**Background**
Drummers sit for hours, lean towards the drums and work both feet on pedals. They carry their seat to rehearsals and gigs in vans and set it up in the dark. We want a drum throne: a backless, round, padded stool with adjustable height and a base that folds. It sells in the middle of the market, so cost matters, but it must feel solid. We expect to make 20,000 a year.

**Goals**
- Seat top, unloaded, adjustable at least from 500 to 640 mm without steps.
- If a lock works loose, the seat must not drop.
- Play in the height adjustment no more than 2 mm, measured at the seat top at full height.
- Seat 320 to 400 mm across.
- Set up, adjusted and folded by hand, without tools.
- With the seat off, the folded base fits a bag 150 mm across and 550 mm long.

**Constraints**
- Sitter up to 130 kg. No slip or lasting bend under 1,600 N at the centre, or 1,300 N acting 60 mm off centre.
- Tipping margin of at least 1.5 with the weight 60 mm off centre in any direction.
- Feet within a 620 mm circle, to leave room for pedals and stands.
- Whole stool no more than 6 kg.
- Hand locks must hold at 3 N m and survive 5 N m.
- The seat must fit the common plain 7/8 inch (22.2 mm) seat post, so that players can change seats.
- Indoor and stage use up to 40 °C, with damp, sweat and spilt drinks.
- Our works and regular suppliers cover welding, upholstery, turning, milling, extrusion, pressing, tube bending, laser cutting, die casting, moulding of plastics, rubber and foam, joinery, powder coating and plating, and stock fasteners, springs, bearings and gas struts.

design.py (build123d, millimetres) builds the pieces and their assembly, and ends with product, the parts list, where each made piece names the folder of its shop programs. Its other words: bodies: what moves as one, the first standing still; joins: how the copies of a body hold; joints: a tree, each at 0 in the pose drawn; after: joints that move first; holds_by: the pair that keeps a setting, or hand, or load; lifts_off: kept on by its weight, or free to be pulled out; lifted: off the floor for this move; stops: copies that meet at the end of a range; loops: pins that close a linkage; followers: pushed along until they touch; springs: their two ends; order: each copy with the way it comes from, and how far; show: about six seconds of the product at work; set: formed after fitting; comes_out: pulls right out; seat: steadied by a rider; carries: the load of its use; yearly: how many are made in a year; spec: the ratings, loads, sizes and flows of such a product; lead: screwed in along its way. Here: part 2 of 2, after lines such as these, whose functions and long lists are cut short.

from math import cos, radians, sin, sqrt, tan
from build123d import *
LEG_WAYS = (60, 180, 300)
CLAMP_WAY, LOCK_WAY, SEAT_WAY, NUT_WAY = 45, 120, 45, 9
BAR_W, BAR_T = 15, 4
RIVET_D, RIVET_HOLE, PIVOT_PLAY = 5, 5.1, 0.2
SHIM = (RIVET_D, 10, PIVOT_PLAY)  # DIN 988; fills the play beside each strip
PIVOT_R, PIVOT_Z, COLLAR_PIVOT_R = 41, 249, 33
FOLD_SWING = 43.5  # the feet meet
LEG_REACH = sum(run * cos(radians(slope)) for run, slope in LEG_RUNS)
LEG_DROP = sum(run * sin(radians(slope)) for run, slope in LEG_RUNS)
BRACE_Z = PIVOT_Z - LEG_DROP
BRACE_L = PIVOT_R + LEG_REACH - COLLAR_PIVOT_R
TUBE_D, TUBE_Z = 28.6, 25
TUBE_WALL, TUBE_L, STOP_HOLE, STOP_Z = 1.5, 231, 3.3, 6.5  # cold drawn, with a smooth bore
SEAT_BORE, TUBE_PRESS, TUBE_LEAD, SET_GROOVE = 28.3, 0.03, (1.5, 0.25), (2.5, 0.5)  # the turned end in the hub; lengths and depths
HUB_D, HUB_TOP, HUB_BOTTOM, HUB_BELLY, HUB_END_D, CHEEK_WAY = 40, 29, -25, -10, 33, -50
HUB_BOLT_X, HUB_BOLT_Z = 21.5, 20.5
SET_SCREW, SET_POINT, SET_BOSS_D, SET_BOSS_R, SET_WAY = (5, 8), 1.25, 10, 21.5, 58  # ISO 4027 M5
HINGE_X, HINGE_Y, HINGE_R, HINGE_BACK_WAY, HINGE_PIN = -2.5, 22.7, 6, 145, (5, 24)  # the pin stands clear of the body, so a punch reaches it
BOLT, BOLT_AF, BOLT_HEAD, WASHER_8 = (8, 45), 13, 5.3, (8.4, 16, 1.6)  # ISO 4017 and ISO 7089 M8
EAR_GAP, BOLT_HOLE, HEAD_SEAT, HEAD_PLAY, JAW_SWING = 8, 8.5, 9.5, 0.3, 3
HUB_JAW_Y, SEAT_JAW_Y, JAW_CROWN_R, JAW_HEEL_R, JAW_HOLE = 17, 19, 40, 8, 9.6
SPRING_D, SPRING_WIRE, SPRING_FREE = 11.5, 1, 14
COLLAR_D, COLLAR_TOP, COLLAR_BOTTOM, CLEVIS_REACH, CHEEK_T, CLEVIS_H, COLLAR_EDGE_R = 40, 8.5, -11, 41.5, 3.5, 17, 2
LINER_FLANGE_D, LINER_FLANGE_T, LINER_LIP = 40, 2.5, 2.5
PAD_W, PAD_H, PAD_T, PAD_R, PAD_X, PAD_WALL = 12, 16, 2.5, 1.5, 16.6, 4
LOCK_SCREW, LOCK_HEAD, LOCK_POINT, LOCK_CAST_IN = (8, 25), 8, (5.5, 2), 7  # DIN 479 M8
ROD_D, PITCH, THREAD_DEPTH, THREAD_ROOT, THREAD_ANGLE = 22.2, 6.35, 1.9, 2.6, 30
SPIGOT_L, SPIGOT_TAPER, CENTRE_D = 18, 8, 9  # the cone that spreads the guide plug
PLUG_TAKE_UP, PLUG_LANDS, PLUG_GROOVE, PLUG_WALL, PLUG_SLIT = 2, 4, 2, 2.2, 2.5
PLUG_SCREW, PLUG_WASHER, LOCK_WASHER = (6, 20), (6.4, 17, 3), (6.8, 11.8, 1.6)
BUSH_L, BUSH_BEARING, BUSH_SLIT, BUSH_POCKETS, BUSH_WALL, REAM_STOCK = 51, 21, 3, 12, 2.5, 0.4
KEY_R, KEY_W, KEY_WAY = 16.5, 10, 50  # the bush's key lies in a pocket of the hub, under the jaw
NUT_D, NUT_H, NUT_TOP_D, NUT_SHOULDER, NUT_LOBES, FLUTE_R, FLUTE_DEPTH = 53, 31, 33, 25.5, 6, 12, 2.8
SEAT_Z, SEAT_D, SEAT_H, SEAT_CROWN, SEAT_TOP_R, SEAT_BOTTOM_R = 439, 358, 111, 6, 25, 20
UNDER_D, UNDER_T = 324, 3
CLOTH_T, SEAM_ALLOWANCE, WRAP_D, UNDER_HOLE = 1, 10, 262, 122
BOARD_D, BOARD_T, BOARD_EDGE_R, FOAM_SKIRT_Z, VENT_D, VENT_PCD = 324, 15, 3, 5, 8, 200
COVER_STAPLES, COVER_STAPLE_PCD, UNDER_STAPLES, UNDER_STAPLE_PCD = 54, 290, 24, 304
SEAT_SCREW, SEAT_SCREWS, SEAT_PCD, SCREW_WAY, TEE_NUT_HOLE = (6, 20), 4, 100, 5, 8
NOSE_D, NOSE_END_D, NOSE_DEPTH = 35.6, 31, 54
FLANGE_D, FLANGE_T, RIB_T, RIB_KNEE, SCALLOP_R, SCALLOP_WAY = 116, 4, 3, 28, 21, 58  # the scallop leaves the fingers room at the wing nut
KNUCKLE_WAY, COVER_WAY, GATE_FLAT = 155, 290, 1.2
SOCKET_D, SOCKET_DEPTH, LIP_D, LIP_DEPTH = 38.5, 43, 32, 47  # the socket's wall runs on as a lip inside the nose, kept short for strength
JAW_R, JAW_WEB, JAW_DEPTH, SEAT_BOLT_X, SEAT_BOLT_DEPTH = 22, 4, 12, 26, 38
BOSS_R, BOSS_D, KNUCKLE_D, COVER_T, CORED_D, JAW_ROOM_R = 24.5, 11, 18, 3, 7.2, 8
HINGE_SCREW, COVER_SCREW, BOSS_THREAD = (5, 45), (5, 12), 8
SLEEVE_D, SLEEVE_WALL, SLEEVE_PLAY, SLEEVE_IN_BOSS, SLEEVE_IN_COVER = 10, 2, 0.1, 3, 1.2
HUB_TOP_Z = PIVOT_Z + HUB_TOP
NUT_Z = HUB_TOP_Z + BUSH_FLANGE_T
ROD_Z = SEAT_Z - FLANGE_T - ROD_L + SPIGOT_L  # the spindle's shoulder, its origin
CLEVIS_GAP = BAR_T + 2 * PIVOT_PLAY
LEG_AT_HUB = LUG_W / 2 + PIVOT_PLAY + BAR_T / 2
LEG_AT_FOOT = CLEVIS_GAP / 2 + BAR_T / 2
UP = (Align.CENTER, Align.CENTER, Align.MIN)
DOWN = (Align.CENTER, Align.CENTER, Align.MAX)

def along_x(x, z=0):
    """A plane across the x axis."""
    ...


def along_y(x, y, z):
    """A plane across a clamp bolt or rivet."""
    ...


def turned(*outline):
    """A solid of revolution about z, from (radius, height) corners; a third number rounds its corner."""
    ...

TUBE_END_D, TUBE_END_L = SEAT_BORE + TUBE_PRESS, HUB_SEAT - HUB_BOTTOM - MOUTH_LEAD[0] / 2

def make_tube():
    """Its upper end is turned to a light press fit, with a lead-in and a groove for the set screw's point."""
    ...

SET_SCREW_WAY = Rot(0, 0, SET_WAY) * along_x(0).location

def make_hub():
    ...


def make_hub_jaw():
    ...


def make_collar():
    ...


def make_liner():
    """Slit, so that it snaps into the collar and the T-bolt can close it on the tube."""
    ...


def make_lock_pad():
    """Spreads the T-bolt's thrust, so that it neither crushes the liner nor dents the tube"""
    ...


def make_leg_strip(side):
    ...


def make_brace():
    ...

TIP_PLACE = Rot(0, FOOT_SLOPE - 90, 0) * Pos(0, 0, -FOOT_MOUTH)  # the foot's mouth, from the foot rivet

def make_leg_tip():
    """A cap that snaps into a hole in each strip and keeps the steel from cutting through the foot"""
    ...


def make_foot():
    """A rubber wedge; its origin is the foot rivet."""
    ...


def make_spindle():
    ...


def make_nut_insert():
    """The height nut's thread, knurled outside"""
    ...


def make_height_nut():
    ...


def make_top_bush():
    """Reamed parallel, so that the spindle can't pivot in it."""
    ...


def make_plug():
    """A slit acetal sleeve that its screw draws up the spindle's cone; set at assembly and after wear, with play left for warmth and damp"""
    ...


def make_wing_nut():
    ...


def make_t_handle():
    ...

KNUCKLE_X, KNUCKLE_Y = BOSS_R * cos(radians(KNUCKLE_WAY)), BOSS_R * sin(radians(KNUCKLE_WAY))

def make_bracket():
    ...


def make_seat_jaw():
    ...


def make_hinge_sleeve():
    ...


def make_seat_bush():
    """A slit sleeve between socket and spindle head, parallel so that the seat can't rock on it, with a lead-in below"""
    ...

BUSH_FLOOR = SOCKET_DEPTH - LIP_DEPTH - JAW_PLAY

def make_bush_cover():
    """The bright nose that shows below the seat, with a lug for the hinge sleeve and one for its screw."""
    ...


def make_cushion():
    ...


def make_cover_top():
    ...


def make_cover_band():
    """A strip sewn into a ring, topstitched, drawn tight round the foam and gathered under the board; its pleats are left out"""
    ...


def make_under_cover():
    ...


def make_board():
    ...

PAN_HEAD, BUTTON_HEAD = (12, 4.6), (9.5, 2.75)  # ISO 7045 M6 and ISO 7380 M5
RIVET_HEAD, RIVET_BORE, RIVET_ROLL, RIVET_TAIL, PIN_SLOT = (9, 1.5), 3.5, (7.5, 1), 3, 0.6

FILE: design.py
STOP_RIVET_D, STOP_RIVET_HEAD, STOP_RIVET_CROWN, STOP_RIVET_BULB = 3.2, 6.7, 1.3, 4.6
TEE_NUT_FLANGE, TEE_NUT_T, TEE_NUT_BARREL, TEE_NUT_H, PRONG_L, PRONG_W = 19, 1.3, 7.7, 12, 6, 4
STAPLE_CROWN, STAPLE_LEG, STAPLE_T, STAPLE_W = 12.8, 14, 0.65, 0.95

def make_ring(bore, d, height):
    with BuildPart() as ring:
        with BuildSketch():
            Circle(d / 2)
            Circle(bore / 2, mode=Mode.SUBTRACT)
        extrude(amount=height)
    return ring.part


def make_spring():
    return make_ring(SPRING_D - 2 * SPRING_WIRE, SPRING_D, EAR_GAP)


def shank(d, length):
    return turned((0, 0), (0, -length), (d / 2 - 0.6, -length), (d / 2, 0.6 - length), (d / 2, 0))


def make_clamp_bolt():
    with BuildPart() as bolt:
        with BuildSketch():
            RegularPolygon(BOLT_AF / 2, 6, major_radius=False)
        extrude(amount=BOLT_HEAD)
        add(shank(*BOLT))
    return bolt.part


def make_lock_screw():
    (d, length), (point_d, point_l) = LOCK_SCREW, LOCK_POINT
    with BuildPart() as screw:
        Box(LOCK_HEAD, LOCK_HEAD, LOCK_HEAD, align=UP)
        add(shank(d, length - point_l))
        Cylinder(point_d / 2, length, align=DOWN)
    return screw.part


def make_pan_screw(d, length):
    across, high = PAN_HEAD
    with BuildPart() as screw:
        Cylinder(across / 2, high, align=UP)
        fillet(screw.edges().group_by(Axis.Z)[-1], 0.55 * high)
        with Locations((0, 0, high)), PolarLocations(0, 2, angular_range=180):
            Box(d, d / 5, high, mode=Mode.SUBTRACT)
        add(shank(d, length))
    return screw.part


def make_button_screw(d, length):
    across, high = BUTTON_HEAD
    with BuildPart() as screw:
        add([turned((0, 0), (across / 2, 0), (across / 2, 0.4), (across / 2 - 1.2, high - 0.7, 3), (d / 2 - 0.5, high), (0, high)), shank(d, length)])
        with BuildSketch(Plane.XY.offset(high)):
            RegularPolygon(0.3 * d, 6, major_radius=False)
        extrude(amount=-2, mode=Mode.SUBTRACT)
    return screw.part


def make_set_screw():
    d, length = SET_SCREW
    with BuildPart() as screw:
        add(turned((0, 0), (0, -length), (SET_POINT / 2, -length), (d / 2, (d - SET_POINT) / 2 - length), (d / 2, 0)))
        with BuildSketch():
            RegularPolygon(d / 4, 6, major_radius=False)
        extrude(amount=-3, mode=Mode.SUBTRACT)
    return screw.part


def make_hinge_pin():
    d, length = HINGE_PIN
    with BuildPart() as spring_pin:
        add(turned((d / 2 - 1, 0), (d / 2 - 1, -length), (d / 2 - 0.5, -length), (d / 2, 1 - length), (d / 2, -1), (d / 2 - 0.5, 0)))
        Box(d, PIN_SLOT, length, align=(Align.MIN, Align.CENTER, Align.MAX), mode=Mode.SUBTRACT)
    return spring_pin.part


def make_stop_rivet():
    """As set, with its mandrel left in it."""
    r, head, bulb = STOP_RIVET_D / 2, STOP_RIVET_HEAD / 2, STOP_RIVET_BULB / 2
    return turned((0, STOP_RIVET_CROWN), (r, STOP_RIVET_CROWN), (head, 0.5), (head, 0), (r, 0), (r, -TUBE_WALL), (bulb, -TUBE_WALL - 0.4),
                  (bulb, -TUBE_WALL - r), (r, -TUBE_WALL - 2 * r), (0, -TUBE_WALL - 2 * r))


def make_rivet(grip):
    """Semi-tubular, as set: its hollow end is rolled over, so the shank doesn't swell in the pivot."""
    (across, high), (roll_d, roll_h), bore = RIVET_HEAD, RIVET_ROLL, RIVET_BORE / 2
    with BuildPart() as rivet:
        with BuildSketch(Plane.XZ):
            with BuildLine():
                Polyline((across / 2, high / 4), (across / 2, 0), (RIVET_D / 2, 0), (RIVET_D / 2, -grip), (roll_d / 2, -grip))
                ThreePointArc((roll_d / 2, -grip), ((roll_d / 2 + bore) / 2, -grip - roll_h), (bore, -grip))
                Polyline((bore, -grip), (bore, 0.5 - grip), (0, 1 - grip), (0, high))
                TangentArc((0, high), (across / 2, high / 4), tangent=(1, 0))
            make_face()
        revolve(axis=Axis.Z)
    return rivet.part


def make_tee_nut():
    r = TEE_NUT_FLANGE / 2
    with BuildPart() as nut:
        with BuildSketch():
            Circle(r)
            with PolarLocations(0, 4):  # where the prongs were cut; they lie buried in the wood and are not drawn
                Polygon((r - PRONG_W, 0), (r + 1.5, 0), (r, PRONG_L), align=None, mode=Mode.SUBTRACT)
        extrude(amount=TEE_NUT_T)
        Cylinder(TEE_NUT_BARREL / 2, TEE_NUT_H - TEE_NUT_T, align=DOWN)
        Cylinder(SEAT_SCREW[0] / 2, 3 * TEE_NUT_H, mode=Mode.SUBTRACT)
    return nut.part


def make_staple():
    with BuildPart() as staple:
        with Locations((0, 0, STAPLE_T)):
            Box(STAPLE_CROWN, STAPLE_W, STAPLE_LEG, align=DOWN)
        Box(STAPLE_CROWN - 2 * STAPLE_T, STAPLE_W, STAPLE_LEG, align=DOWN, mode=Mode.SUBTRACT)
    return staple.part


# Places

HUB_GRIP, FOOT_GRIP, COLLAR_GRIP = 2 * LEG_AT_HUB + BAR_T, 2 * LEG_AT_FOOT + BAR_T, CLEVIS_GAP + 2 * CHEEK_T
hub_at = Pos(0, 0, PIVOT_Z) * Rot(0, 0, CLAMP_WAY)
collar_at = Pos(0, 0, BRACE_Z) * Rot(0, 0, LOCK_WAY)
seat_at = Pos(0, 0, SEAT_Z) * Rot(0, 0, SEAT_WAY)
lock_at = collar_at * along_x(PAD_X + PAD_T + LOCK_SCREW[1]).location * Rot(0, 0, 90)
clamps_at = [hub_at * along_y(HUB_BOLT_X, 0, HUB_BOLT_Z).location, seat_at * along_y(SEAT_BOLT_X, 0, -SEAT_BOLT_DEPTH).location]
washers_at = [at * Pos(0, 0, y) for at, y in zip(clamps_at, (HUB_JAW_Y, SEAT_JAW_Y))]
legs_at = [Rot(0, 0, way) * Pos(PIVOT_R, 0, PIVOT_Z) for way in LEG_WAYS]
feet_at = [at * Pos(LEG_REACH, 0, -LEG_DROP) for at in legs_at]
braces_at = [Rot(0, 0, way) * Pos(COLLAR_PIVOT_R, 0, BRACE_Z) for way in LEG_WAYS]
seat_screws_at = [seat_at * at for at in PolarLocations(SEAT_PCD / 2, SEAT_SCREWS, SCREW_WAY)]

FLIP, ACROSS = Rot(180, 0, 0), Rot(-90, 0, 0)
PLUG_FLOOR = ROD_Z - SPIGOT_L - PLUG_TAKE_UP
tube_at = Pos(0, 0, TUBE_Z) * Rot(0, 0, LOCK_WAY)
hinges_at = [hub_at * Pos(HINGE_X, HINGE_Y, HUB_BOLT_Z), seat_at * Pos(KNUCKLE_X, KNUCKLE_Y, -SEAT_BOLT_DEPTH)]
lock_washers_at = [at * Pos(0, 0, -FLANGE_T) * FLIP for at in seat_screws_at]
shims_at = [at * ACROSS * Pos(0, 0, side * (y - BAR_T / 2 - PIVOT_PLAY / 2) - PIVOT_PLAY / 2)
            for hub, foot in zip(legs_at, feet_at) for side in (1, -1) for at, y in ((hub, LEG_AT_HUB), (foot, LEG_AT_FOOT))]
staples_at = [seat_at * at * Pos(0, 0, -depth) * Rot(180, 0, 90)
              for count, pcd, depth in ((COVER_STAPLES, COVER_STAPLE_PCD, CLOTH_T), (UNDER_STAPLES, UNDER_STAPLE_PCD, CLOTH_T + UNDER_T))
              for at in PolarLocations(pcd / 2, count)]

if __name__ == "__main__":
    left, right, brace, tip, foot = make_leg_strip(1), make_leg_strip(-1), make_brace(), make_leg_tip(), make_foot()
    hub_rivet, foot_rivet, collar_rivet = make_rivet(HUB_GRIP), make_rivet(FOOT_GRIP), make_rivet(COLLAR_GRIP)
    bolt, spring, washer, wing_nut = make_clamp_bolt(), make_spring(), make_ring(*WASHER_8), make_wing_nut()
    lock_washer = make_ring(*LOCK_WASHER)  # pressed flat and without its split
    seat_screw, tee_nut, staple, shim = make_pan_screw(*SEAT_SCREW), make_tee_nut(), make_staple(), make_ring(*SHIM)
    under_bush_cover = seat_at * Pos(0, 0, -SOCKET_DEPTH - COVER_T)
    assembly = Compound(children=[
        tube_at * make_tube(),  # Tube-1
        tube_at * along_x(TUBE_D / 2, STOP_Z).location * make_stop_rivet(),  # Stop rivet-1

        hub_at * make_hub(),  # Hub-1
        hub_at * SET_SCREW_WAY * Pos(0, 0, TUBE_END_D / 2 - SET_GROOVE[1] + SET_SCREW[1]) * make_set_screw(),  # Set screw-1
        hub_at * make_hub_jaw(),  # Hub jaw-1
        hub_at * Pos(HINGE_X, HINGE_Y, HUB_TOP) * make_hinge_pin(),  # Hinge pin-1
        hub_at * Pos(0, 0, HUB_TOP) * Rot(0, 0, KEY_WAY) * make_top_bush(),  # Top bush-1
        collar_at * make_collar(),  # Collar-1
        collar_at * make_liner(),  # Liner-1
        collar_at * along_x(PAD_X).location * make_lock_pad(),  # Lock pad-1
        lock_at * make_lock_screw(),  # Lock screw-1
        lock_at * Pos(0, 0, -LOCK_CAST_IN) * make_t_handle(),  # T handle-1
        *[at * left for at in legs_at],  # Left strip
        *[at * right for at in legs_at],  # Right strip
        *[at * ACROSS * brace for at in braces_at],  # Brace
        *[at * ACROSS * Pos(0, 0, HUB_GRIP / 2) * hub_rivet for at in legs_at],  # Hub rivet
        *[at * ACROSS * Pos(0, 0, FOOT_GRIP / 2) * foot_rivet for at in feet_at],  # Foot rivet
        *[at * ACROSS * Pos(0, 0, COLLAR_GRIP / 2) * collar_rivet for at in braces_at],  # Collar rivet
        *[at * shim for at in shims_at],  # Pivot shim
        *[at * TIP_PLACE * tip for at in feet_at],  # Leg tip
        *[at * foot for at in feet_at],  # Foot
        Pos(0, 0, ROD_Z) * make_spindle(),  # Spindle-1
        Pos(0, 0, NUT_Z) * Rot(0, 0, NUT_WAY) * make_height_nut(),  # Height nut-1
        Pos(0, 0, NUT_Z) * Rot(0, 0, 360 * (NUT_Z - ROD_Z) / PITCH + 180) * make_nut_insert(),  # Nut insert-1
        Pos(0, 0, ROD_Z) * make_plug(),  # Guide plug-1
        Pos(0, 0, PLUG_FLOOR) * FLIP * make_ring(*PLUG_WASHER),  # Plug washer-1
        Pos(0, 0, PLUG_FLOOR - PLUG_WASHER[2]) * FLIP * make_pan_screw(*PLUG_SCREW),  # Plug screw-1
        *[at * Pos(0, 0, -HEAD_SEAT) * FLIP * bolt for at in clamps_at],  # Clamp bolt
        *[at * Pos(0, 0, -EAR_GAP / 2) * spring for at in clamps_at],  # Clamp spring
        *[at * washer for at in washers_at],  # Clamp washer
        *[at * Pos(0, 0, WASHER_8[2]) * Rot(0, 0, way) * wing_nut for at, way in zip(washers_at, (90, 0))],  # Wing nut
        seat_at * make_bracket(),  # Seat bracket-1
        seat_at * make_seat_jaw(),  # Seat jaw-1
        seat_at * Pos(KNUCKLE_X, KNUCKLE_Y, -SOCKET_DEPTH - SLEEVE_IN_COVER) * make_hinge_sleeve(),  # Hinge sleeve-1
        seat_at * Pos(0, 0, BUSH_FLOOR - SOCKET_DEPTH) * make_seat_bush(),  # Seat bush-1
        seat_at * Pos(0, 0, -SOCKET_DEPTH) * make_bush_cover(),  # Bush cover-1
        under_bush_cover * Pos(KNUCKLE_X, KNUCKLE_Y) * FLIP * make_button_screw(*HINGE_SCREW),  # Hinge screw-1
        under_bush_cover * Rot(0, 0, COVER_WAY) * Pos(BOSS_R, 0) * FLIP * make_button_screw(*COVER_SCREW),  # Cover screw-1
        seat_at * make_board(),  # Board-1
        *[at * Pos(0, 0, BOARD_T) * tee_nut for at in seat_screws_at],  # Tee nut
        *[at * lock_washer for at in lock_washers_at],  # Lock washer
        *[at * Pos(0, 0, LOCK_WASHER[2]) * seat_screw for at in lock_washers_at],  # Seat screw
        seat_at * make_cushion(),  # Cushion-1
        seat_at * make_cover_top(),  # Cover top-1
        seat_at * make_cover_band(),  # Cover band-1
        seat_at * Pos(0, 0, -CLOTH_T - UNDER_T) * make_under_cover(),  # Under cover-1
        *[at * staple for at in staples_at],  # Staple
    ])


def made(folder, material, finish, **more):
    return {"folder": folder, "material": material, "finish": finish, **more}


def male(d, pitch, length):
    return [{"male": True, "d": d, "pitch": pitch, "from": [0, 0, 0], "to": [0, 0, -length]}]


def copies(piece, count):
    return [f"{piece}-{n + 1}" for n in range(count)]


def point(at, z=0):
    return list((at * Pos(0, 0, z)).position)


def way(at, sign=1):
    return list(at.z_axis.direction * sign)


def on_axis(at):
    return {"at": point(at), "axis": way(at)}


def put(copy, source, travel):
    return {"put": [copy], "from": source, "travel": travel}


def rivet(grip, grams):
    return {"bought": f"semi-tubular rivet {RIVET_D} x {grip + RIVET_TAIL:.1f}, oval head, steel, grips {grip:.1f}",
            "material": "mild steel", "finish": "nickel", "grams": grams, "set": True}


def leg_shims(n):
    """At hub and foot, beside the left strip and then the right."""
    return copies("Pivot shim", 4 * n)[-4:]


def leg_steps(n, at):
    left, right, down = way(at * ACROSS), way(at * ACROSS, -1), way(at * TIP_PLACE, -1)
    return [put(f"Brace-{n}", list(at.x_axis.direction), 25), put(f"Collar rivet-{n}", left, 25),
            {"put": leg_shims(n)[:2], "from": left, "travel": 10}, put(f"Left strip-{n}", left, 20),
            {"put": leg_shims(n)[2:], "from": right, "travel": 10}, put(f"Right strip-{n}", right, 20),
            {"put": [f"Hub rivet-{n}", f"Foot rivet-{n}"], "from": left, "travel": 35}, put(f"Leg tip-{n}", down, 40), put(f"Foot-{n}", down, 45)]


def clamp_steps(n):
    at = clamps_at[n - 1]
    return [put(f"Clamp spring-{n}", list(at.x_axis.direction), 20), put(f"Clamp bolt-{n}", way(at, -1), 55),
            put(f"Clamp washer-{n}", way(at), 25), put(f"Wing nut-{n}", way(at), 25)]


def collar_rise(swing):
    """How far the collar has gone up when the legs have swung in by so many degrees."""
    foot = Vector(LEG_REACH, 0, -LEG_DROP).rotate(Axis.Y, swing)
    return LEG_DROP + foot.Z + sqrt(BRACE_L ** 2 - (PIVOT_R + foot.X - COLLAR_PIVOT_R) ** 2)


LEGS, Z, DOWNWARD, M8_PITCH, UNSCREWED = (1, 2, 3), [0, 0, 1], [0, 0, -1], 1.25, 15 * 360
SEAT_WASHERS, STAPLES = copies("Lock washer", SEAT_SCREWS), copies("Staple", COVER_STAPLES + UNDER_STAPLES)
COLLAR_RISE = collar_rise(FOLD_SWING)
COLLAR_DROP = BRACE_Z + COLLAR_BOTTOM - LINER_LIP - TUBE_Z - STOP_Z - STOP_RIVET_HEAD / 2
LOWEST = 360 * (NUT_Z + NUT_H - SEAT_Z + NOSE_DEPTH) / PITCH
HIGHEST = 360 * (HUB_TOP_Z - BUSH_L - ROD_Z + PLUG_TAKE_UP) / PITCH
STEEL, LEG_STEEL, GREEN, BLACK = "mild steel S235", "structural steel S355", "#a6b040 fabric", "#262626 plastic"
product = {
    "name": "Drum throne",
    "yearly": 20000,
    "pieces": {
        "Tube": made("tube", STEEL, "chrome"),
        "Hub": made("hub", "zinc", "chrome"),
        "Hub jaw": made("hub_jaw", "zinc", "chrome"),
        "Top bush": made("top_bush", "PA6", BLACK),
        "Collar": made("collar", "zinc", "chrome"),
        "Liner": made("liner", "PA6", BLACK),
        "Lock pad": made("lock_pad", STEEL, "zinc steel"),
        "T handle": made("t_handle", "zinc", "chrome"),
        "Left strip": made("left_strip", LEG_STEEL, "chrome"),
        "Right strip": made("right_strip", LEG_STEEL, "chrome"),
        "Brace": made("brace", STEEL, "chrome"),
        "Leg tip": made("leg_tip", "PP", BLACK),
        "Foot": made("foot", "rubber", "black rubber"),
        "Spindle": made("spindle", "steel C45", "chrome"),
        "Height nut": made("height_nut", "PA6-GF30", BLACK),
        "Nut insert": made("nut_insert", "brass C360", "brass"),
        "Guide plug": made("guide_plug", "acetal (POM)", BLACK),
        "Clamp spring": made("clamp_spring", "stainless steel 304", "stainless steel"),
        "Wing nut": made("wing_nut", "zinc", "chrome"),
        "Seat bracket": made("seat_bracket", "aluminium A380", "aluminium"),
        "Seat jaw": made("seat_jaw", "aluminium A380", "aluminium"),
        "Hinge sleeve": made("hinge_sleeve", STEEL, "zinc steel"),
        "Seat bush": made("seat_bush", "PA6", BLACK),
        "Bush cover": made("bush_cover", "zinc", "chrome"),
        "Board": made("board", "plywood", "plywood"),
        "Cushion": made("cushion", "foam", "#e8e0c0 foam"),
        "Cover top": made("cover_top", "fabric", GREEN),
        "Cover band": made("cover_band", "fabric", GREEN),
        "Under cover": made("under_cover", "felt", "black felt"),
        "Set screw": {"bought": "cone point set screw ISO 4027 M5 x 8, with locking patch", "material": "mild steel", "finish": "zinc steel", "grams": 0.8,
                      "threads": male(5, 0.8, SET_SCREW[1] - (SET_SCREW[0] - SET_POINT) / 2)},
        "Stop rivet": {"bought": "steel blind rivet 3.2 x 6, dome, zinc steel, grip 0.5 to 3", "material": "mild steel", "finish": "zinc steel", "grams": 0.6, "set": True},
        "Hinge pin": {"bought": "slotted spring pin ISO 8752 5 x 24, heavy duty, 17.54 kN", "material": "spring steel", "finish": "oiled spring steel", "grams": 2.2},
        "Lock screw": {"bought": "square head screw DIN 479 M8 x 25", "material": "mild steel", "finish": "nickel", "grams": 12,
                       "threads": male(8, M8_PITCH, LOCK_SCREW[1] - LOCK_POINT[1])},
        "Hub rivet": rivet(HUB_GRIP, 4.4),
        "Foot rivet": rivet(FOOT_GRIP, 2.5),
        "Collar rivet": rivet(COLLAR_GRIP, 2.4),
        "Pivot shim": {"bought": "shim ring 5 x 10 x 0.2, steel, DIN 988", "material": "steel strip, cold rolled", "finish": "steel", "grams": 0.09},
        "Plug washer": {"bought": "heavy washer DIN 7349 M6, 6.4 x 17 x 3, zinc steel", "material": "mild steel", "finish": "zinc steel", "grams": 4.6},
        "Lock washer": {"bought": "spring lock washer M6, DIN 127 B, 6.1 x 11.8 x 1.6", "material": "spring steel", "finish": "zinc steel", "grams": 0.8},
        "Plug screw": {"bought": "pan head screw ISO 7045 M6 x 20, with locking patch", "material": "mild steel", "finish": "zinc steel", "grams": 6.5,
                       "threads": male(PLUG_SCREW[0], 1, PLUG_SCREW[1])},
        "Clamp bolt": {"bought": "ISO4017 M8x45", "finish": "nickel"},  # its head lies keyed in a pocket, drawn home by the wing nut and the spring
        "Clamp washer": {"bought": "ISO7089 M8"},
        "Hinge screw": {"bought": "ISO7380 M5x45"},
        "Cover screw": {"bought": "ISO7380 M5x12"},
        "Seat screw": {"bought": "ISO7045 M6x20"},
        "Tee nut": {"bought": "tee nut M6 x 12, four prongs, steel", "material": "mild steel", "finish": "zinc steel", "grams": 4.4,
                    "threads": [{"male": False, "d": 6, "pitch": 1, "from": [0, 0, TEE_NUT_T - TEE_NUT_H], "to": [0, 0, TEE_NUT_T]}]},
        "Staple": {"bought": "staple 80/14, crown 12.8 x leg 14, upholstery", "material": "zinc steel", "finish": "zinc steel", "grams": 0.2},
    },
    "bodies": {
        "frame": ["Tube-1", "Stop rivet-1", "Hub-1", "Set screw-1", "Hinge pin-1", "Top bush-1", "Clamp bolt-1", "Clamp spring-1"],
        "collar": ["Collar-1", "Liner-1", "Lock pad-1", *copies("Collar rivet", 3)],
        "T-bolt": ["Lock screw-1", "T handle-1"],
        **{f"leg {n}": [f"{piece}-{n}" for piece in ("Left strip", "Right strip", "Hub rivet", "Foot rivet", "Leg tip", "Foot")] + leg_shims(n) for n in LEGS},
        **{f"brace {n}": [f"Brace-{n}"] for n in LEGS},
        "hub jaw": ["Hub jaw-1"],
        "hub wing nut": ["Wing nut-1", "Clamp washer-1"],
        "nut": ["Height nut-1", "Nut insert-1"],
        "spindle": ["Spindle-1", "Guide plug-1", "Plug washer-1", "Plug screw-1"],
        "seat": ["Seat bracket-1", "Hinge sleeve-1", "Seat bush-1", "Bush cover-1", "Hinge screw-1", "Cover screw-1", "Clamp bolt-2", "Clamp spring-2",
                 "Board-1", *copies("Tee nut", SEAT_SCREWS), *copies("Seat screw", SEAT_SCREWS), "Cushion-1", "Cover top-1", "Cover band-1",
                 "Under cover-1", *STAPLES, *SEAT_WASHERS],
        "seat jaw": ["Seat jaw-1"],
        "seat wing nut": ["Wing nut-2", "Clamp washer-2"],
    },
    "joins": [
        ["Tube-1", "Hub-1", "press"], ["Hinge pin-1", "Hub-1", "press"], ["Liner-1", "Collar-1", "snap"],
        ["T handle-1", "Lock screw-1", "overmould"], ["Height nut-1", "Nut insert-1", "overmould"],
        *[[f"Leg tip-{n}", f"{piece}-{n}", "snap"] for n in LEGS for piece in ("Left strip", "Right strip")],
        *[[f"Leg tip-{n}", f"Foot-{n}", "press"] for n in LEGS],
        ["Cushion-1", "Board-1", "glue"], ["Cover top-1", "Cover band-1", "sew"],
    ],
    "joints": [  # the three clamps lie snug at 0; tightening takes up the play behind their slit bushes
        {"name": "collar lock", "type": "screw", "on": "collar", "moves": "T-bolt", **on_axis(lock_at), "pitch": M8_PITCH, "range": [0, UNSCREWED], "comes_out": True},
        {"name": "fold", "type": "slide", "on": "frame", "moves": "collar", "at": [0, 0, BRACE_Z], "axis": Z, "range": [-COLLAR_DROP, COLLAR_RISE],
         "after": {"collar lock": 360}, "lifted": True, "holds_by": ["Liner-1", "Tube-1"]},
        *[{"name": f"leg {n}", "type": "hinge", "on": "frame", "moves": f"leg {n}", **on_axis(at * ACROSS)} for n, at in zip(LEGS, legs_at)],
        *[{"name": f"brace {n}", "type": "hinge", "on": "collar", "moves": f"brace {n}", **on_axis(at * ACROSS)} for n, at in zip(LEGS, braces_at)],
        {"name": "spindle clamp", "type": "screw", "on": "frame", "moves": "hub wing nut", **on_axis(clamps_at[0]), "pitch": M8_PITCH, "range": [0, UNSCREWED], "comes_out": True},
        # With the clamp slack, nut and spindle also slide up together, for a quick setting
        {"name": "height nut", "type": "hinge", "on": "frame", "moves": "nut", "at": [0, 0, NUT_Z], "axis": Z, "lifts_off": True, "after": {"spindle clamp": 360}},
        {"name": "height", "type": "screw", "on": "nut", "moves": "spindle", "at": [0, 0, NUT_Z], "axis": Z, "pitch": PITCH, "range": [LOWEST, HIGHEST],
         "after": {"spindle clamp": 360}, "holds_by": ["Top bush-1", "Spindle-1"]},
        {"name": "seat off", "type": "slide", "on": "spindle", "moves": "seat", "at": [0, 0, SEAT_Z], "axis": Z, "range": [0, NOSE_DEPTH], "comes_out": True,
         "after": {"seat clamp": 360}, "holds_by": ["Seat bush-1", "Spindle-1"]},
        {"name": "seat clamp", "type": "screw", "on": "seat", "moves": "seat wing nut", **on_axis(clamps_at[1]), "pitch": M8_PITCH, "range": [0, UNSCREWED], "comes_out": True},
        *[{"name": f"{place} jaw", "type": "hinge", "on": body, "moves": f"{place} jaw", **on_axis(at), "range": [0, JAW_SWING]}
          for place, body, at in zip(("hub", "seat"), ("frame", "seat"), hinges_at)],
    ],
    "loops": [{"between": [f"brace {n}", f"leg {n}"], **on_axis(at * ACROSS)} for n, at in zip(LEGS, feet_at)],
    "followers": [{"joint": "hub jaw", "between": ["Hub jaw-1", "Clamp washer-1"], "toward": 1},
                  {"joint": "seat jaw", "between": ["Seat jaw-1", "Clamp washer-2"], "toward": 1}],
    "springs": [{"copy": f"Clamp spring-{n}", "from": [body, point(at, -EAR_GAP / 2)], "to": [jaw, point(at, EAR_GAP / 2)]}
                for n, body, jaw, at in zip((1, 2), ("frame", "seat"), ("hub jaw", "seat jaw"), clamps_at)],
    "stops": [
        {"joint": "fold", "at": -COLLAR_DROP, "between": ["Liner-1", "Stop rivet-1"]},
        {"joint": "fold", "at": COLLAR_RISE, "between": ["Foot-1", "Foot-2"]},
        {"joint": "seat off", "at": 0, "between": ["Seat bracket-1", "Spindle-1"]},
        {"joint": "height", "at": LOWEST, "between": ["Bush cover-1", "Height nut-1"]},
        {"joint": "height", "at": HIGHEST, "between": ["Guide plug-1", "Top bush-1"]},
    ],

    "order": [
        {"put": ["Tube-1"]}, put("Hub-1", Z, 40), put("Set screw-1", way(hub_at * SET_SCREW_WAY), 15),
        {"group": "collar", "steps": [{"put": ["Collar-1"]}, put("Lock pad-1", Z, 25), put("Liner-1", Z, 30)]},
        put("@collar", DOWNWARD, 45), put("Stop rivet-1", way(lock_at), 15),
        *[step for n, at in zip(LEGS, feet_at) for step in leg_steps(n, at)],
        # The T handle is cast round its screw and the height nut is moulded round its insert; neither is pushed on
        {"group": "T-bolt", "steps": [{"put": ["Lock screw-1"]}, put("T handle-1", way(lock_at), 25)]},
        put("@T-bolt", way(lock_at), 20),
        {"group": "nut", "steps": [{"put": ["Nut insert-1"]}, put("Height nut-1", Z, 35)]},
        {"group": "spindle", "steps": [
            {"put": ["Spindle-1"]},
            {**put("@nut", DOWNWARD, NUT_Z + NUT_H - PLUG_FLOOR), "lead": PITCH, "at": [0, 0, NUT_Z]},
            put("Top bush-1", DOWNWARD, NUT_Z - PLUG_FLOOR + 5), *[put(copy, DOWNWARD, 25) for copy in ("Guide plug-1", "Plug washer-1", "Plug screw-1")]]},
        put("@spindle", Z, 200), put("Hub jaw-1", way(clamps_at[0]), 30), put("Hinge pin-1", DOWNWARD, 30), *clamp_steps(1),
        {"group": "bracket", "steps": [
            {"put": ["Seat bracket-1"]}, put("Seat bush-1", DOWNWARD, 45), put("Seat jaw-1", way(clamps_at[1]), 40), put("Hinge sleeve-1", DOWNWARD, 40),
            put("Bush cover-1", DOWNWARD, 15), {"put": ["Hinge screw-1", "Cover screw-1"], "from": DOWNWARD, "travel": 50}]},
        {"group": "cover", "steps": [{"put": ["Cover band-1"]}, put("Cover top-1", Z, 20)]},
        {"group": "seat", "steps": [  # the foam is pressed down while the cover is drawn over it and gathered
            {"put": ["Board-1"]}, {"put": copies("Tee nut", SEAT_SCREWS), "from": Z, "travel": 15}, put("Cushion-1", Z, 20), put("@cover", Z, 120),
            {"put": STAPLES[:COVER_STAPLES], "from": DOWNWARD, "travel": 20}, put("Under cover-1", DOWNWARD, 10),
            {"put": STAPLES[COVER_STAPLES:], "from": DOWNWARD, "travel": 20}, put("@bracket", DOWNWARD, 10),
            {"put": SEAT_WASHERS, "from": DOWNWARD, "travel": 10}, {"put": copies("Seat screw", SEAT_SCREWS), "from": DOWNWARD, "travel": 25}, *clamp_steps(2)]},
        put("@seat", Z, 60),
    ],
    "show": [
        {"move": {"spindle clamp": 360}, "seconds": 0.6},
        {"move": {"height nut": -5400, "height": 5400}, "seconds": 2},
        {"move": {"height nut": 0, "height": 0}, "seconds": 1.2},
        {"move": {"spindle clamp": 0, "collar lock": 360}, "seconds": 0.6},
        {"move": {"fold": COLLAR_RISE}, "seconds": 1.3},
        {"move": {"fold": 0}, "seconds": 1.1},
        {"move": {"collar lock": 0}, "seconds": 0.4},
    ],
    "carries": [{"on": ["Cover top-1"], "newtons": 1300}],
    "spec": {"size": [None, None, SEAT_Z + SEAT_H], "grams": 5300,
             "loads": [{"on": "Board-1", "newtons": 1600, "way": DOWNWARD},
                       {"on": "Board-1", "newtons": 1300, "way": DOWNWARD, "at": [0, -60, SEAT_Z + BOARD_T]}]},  # a sitter who leans to the drums
}
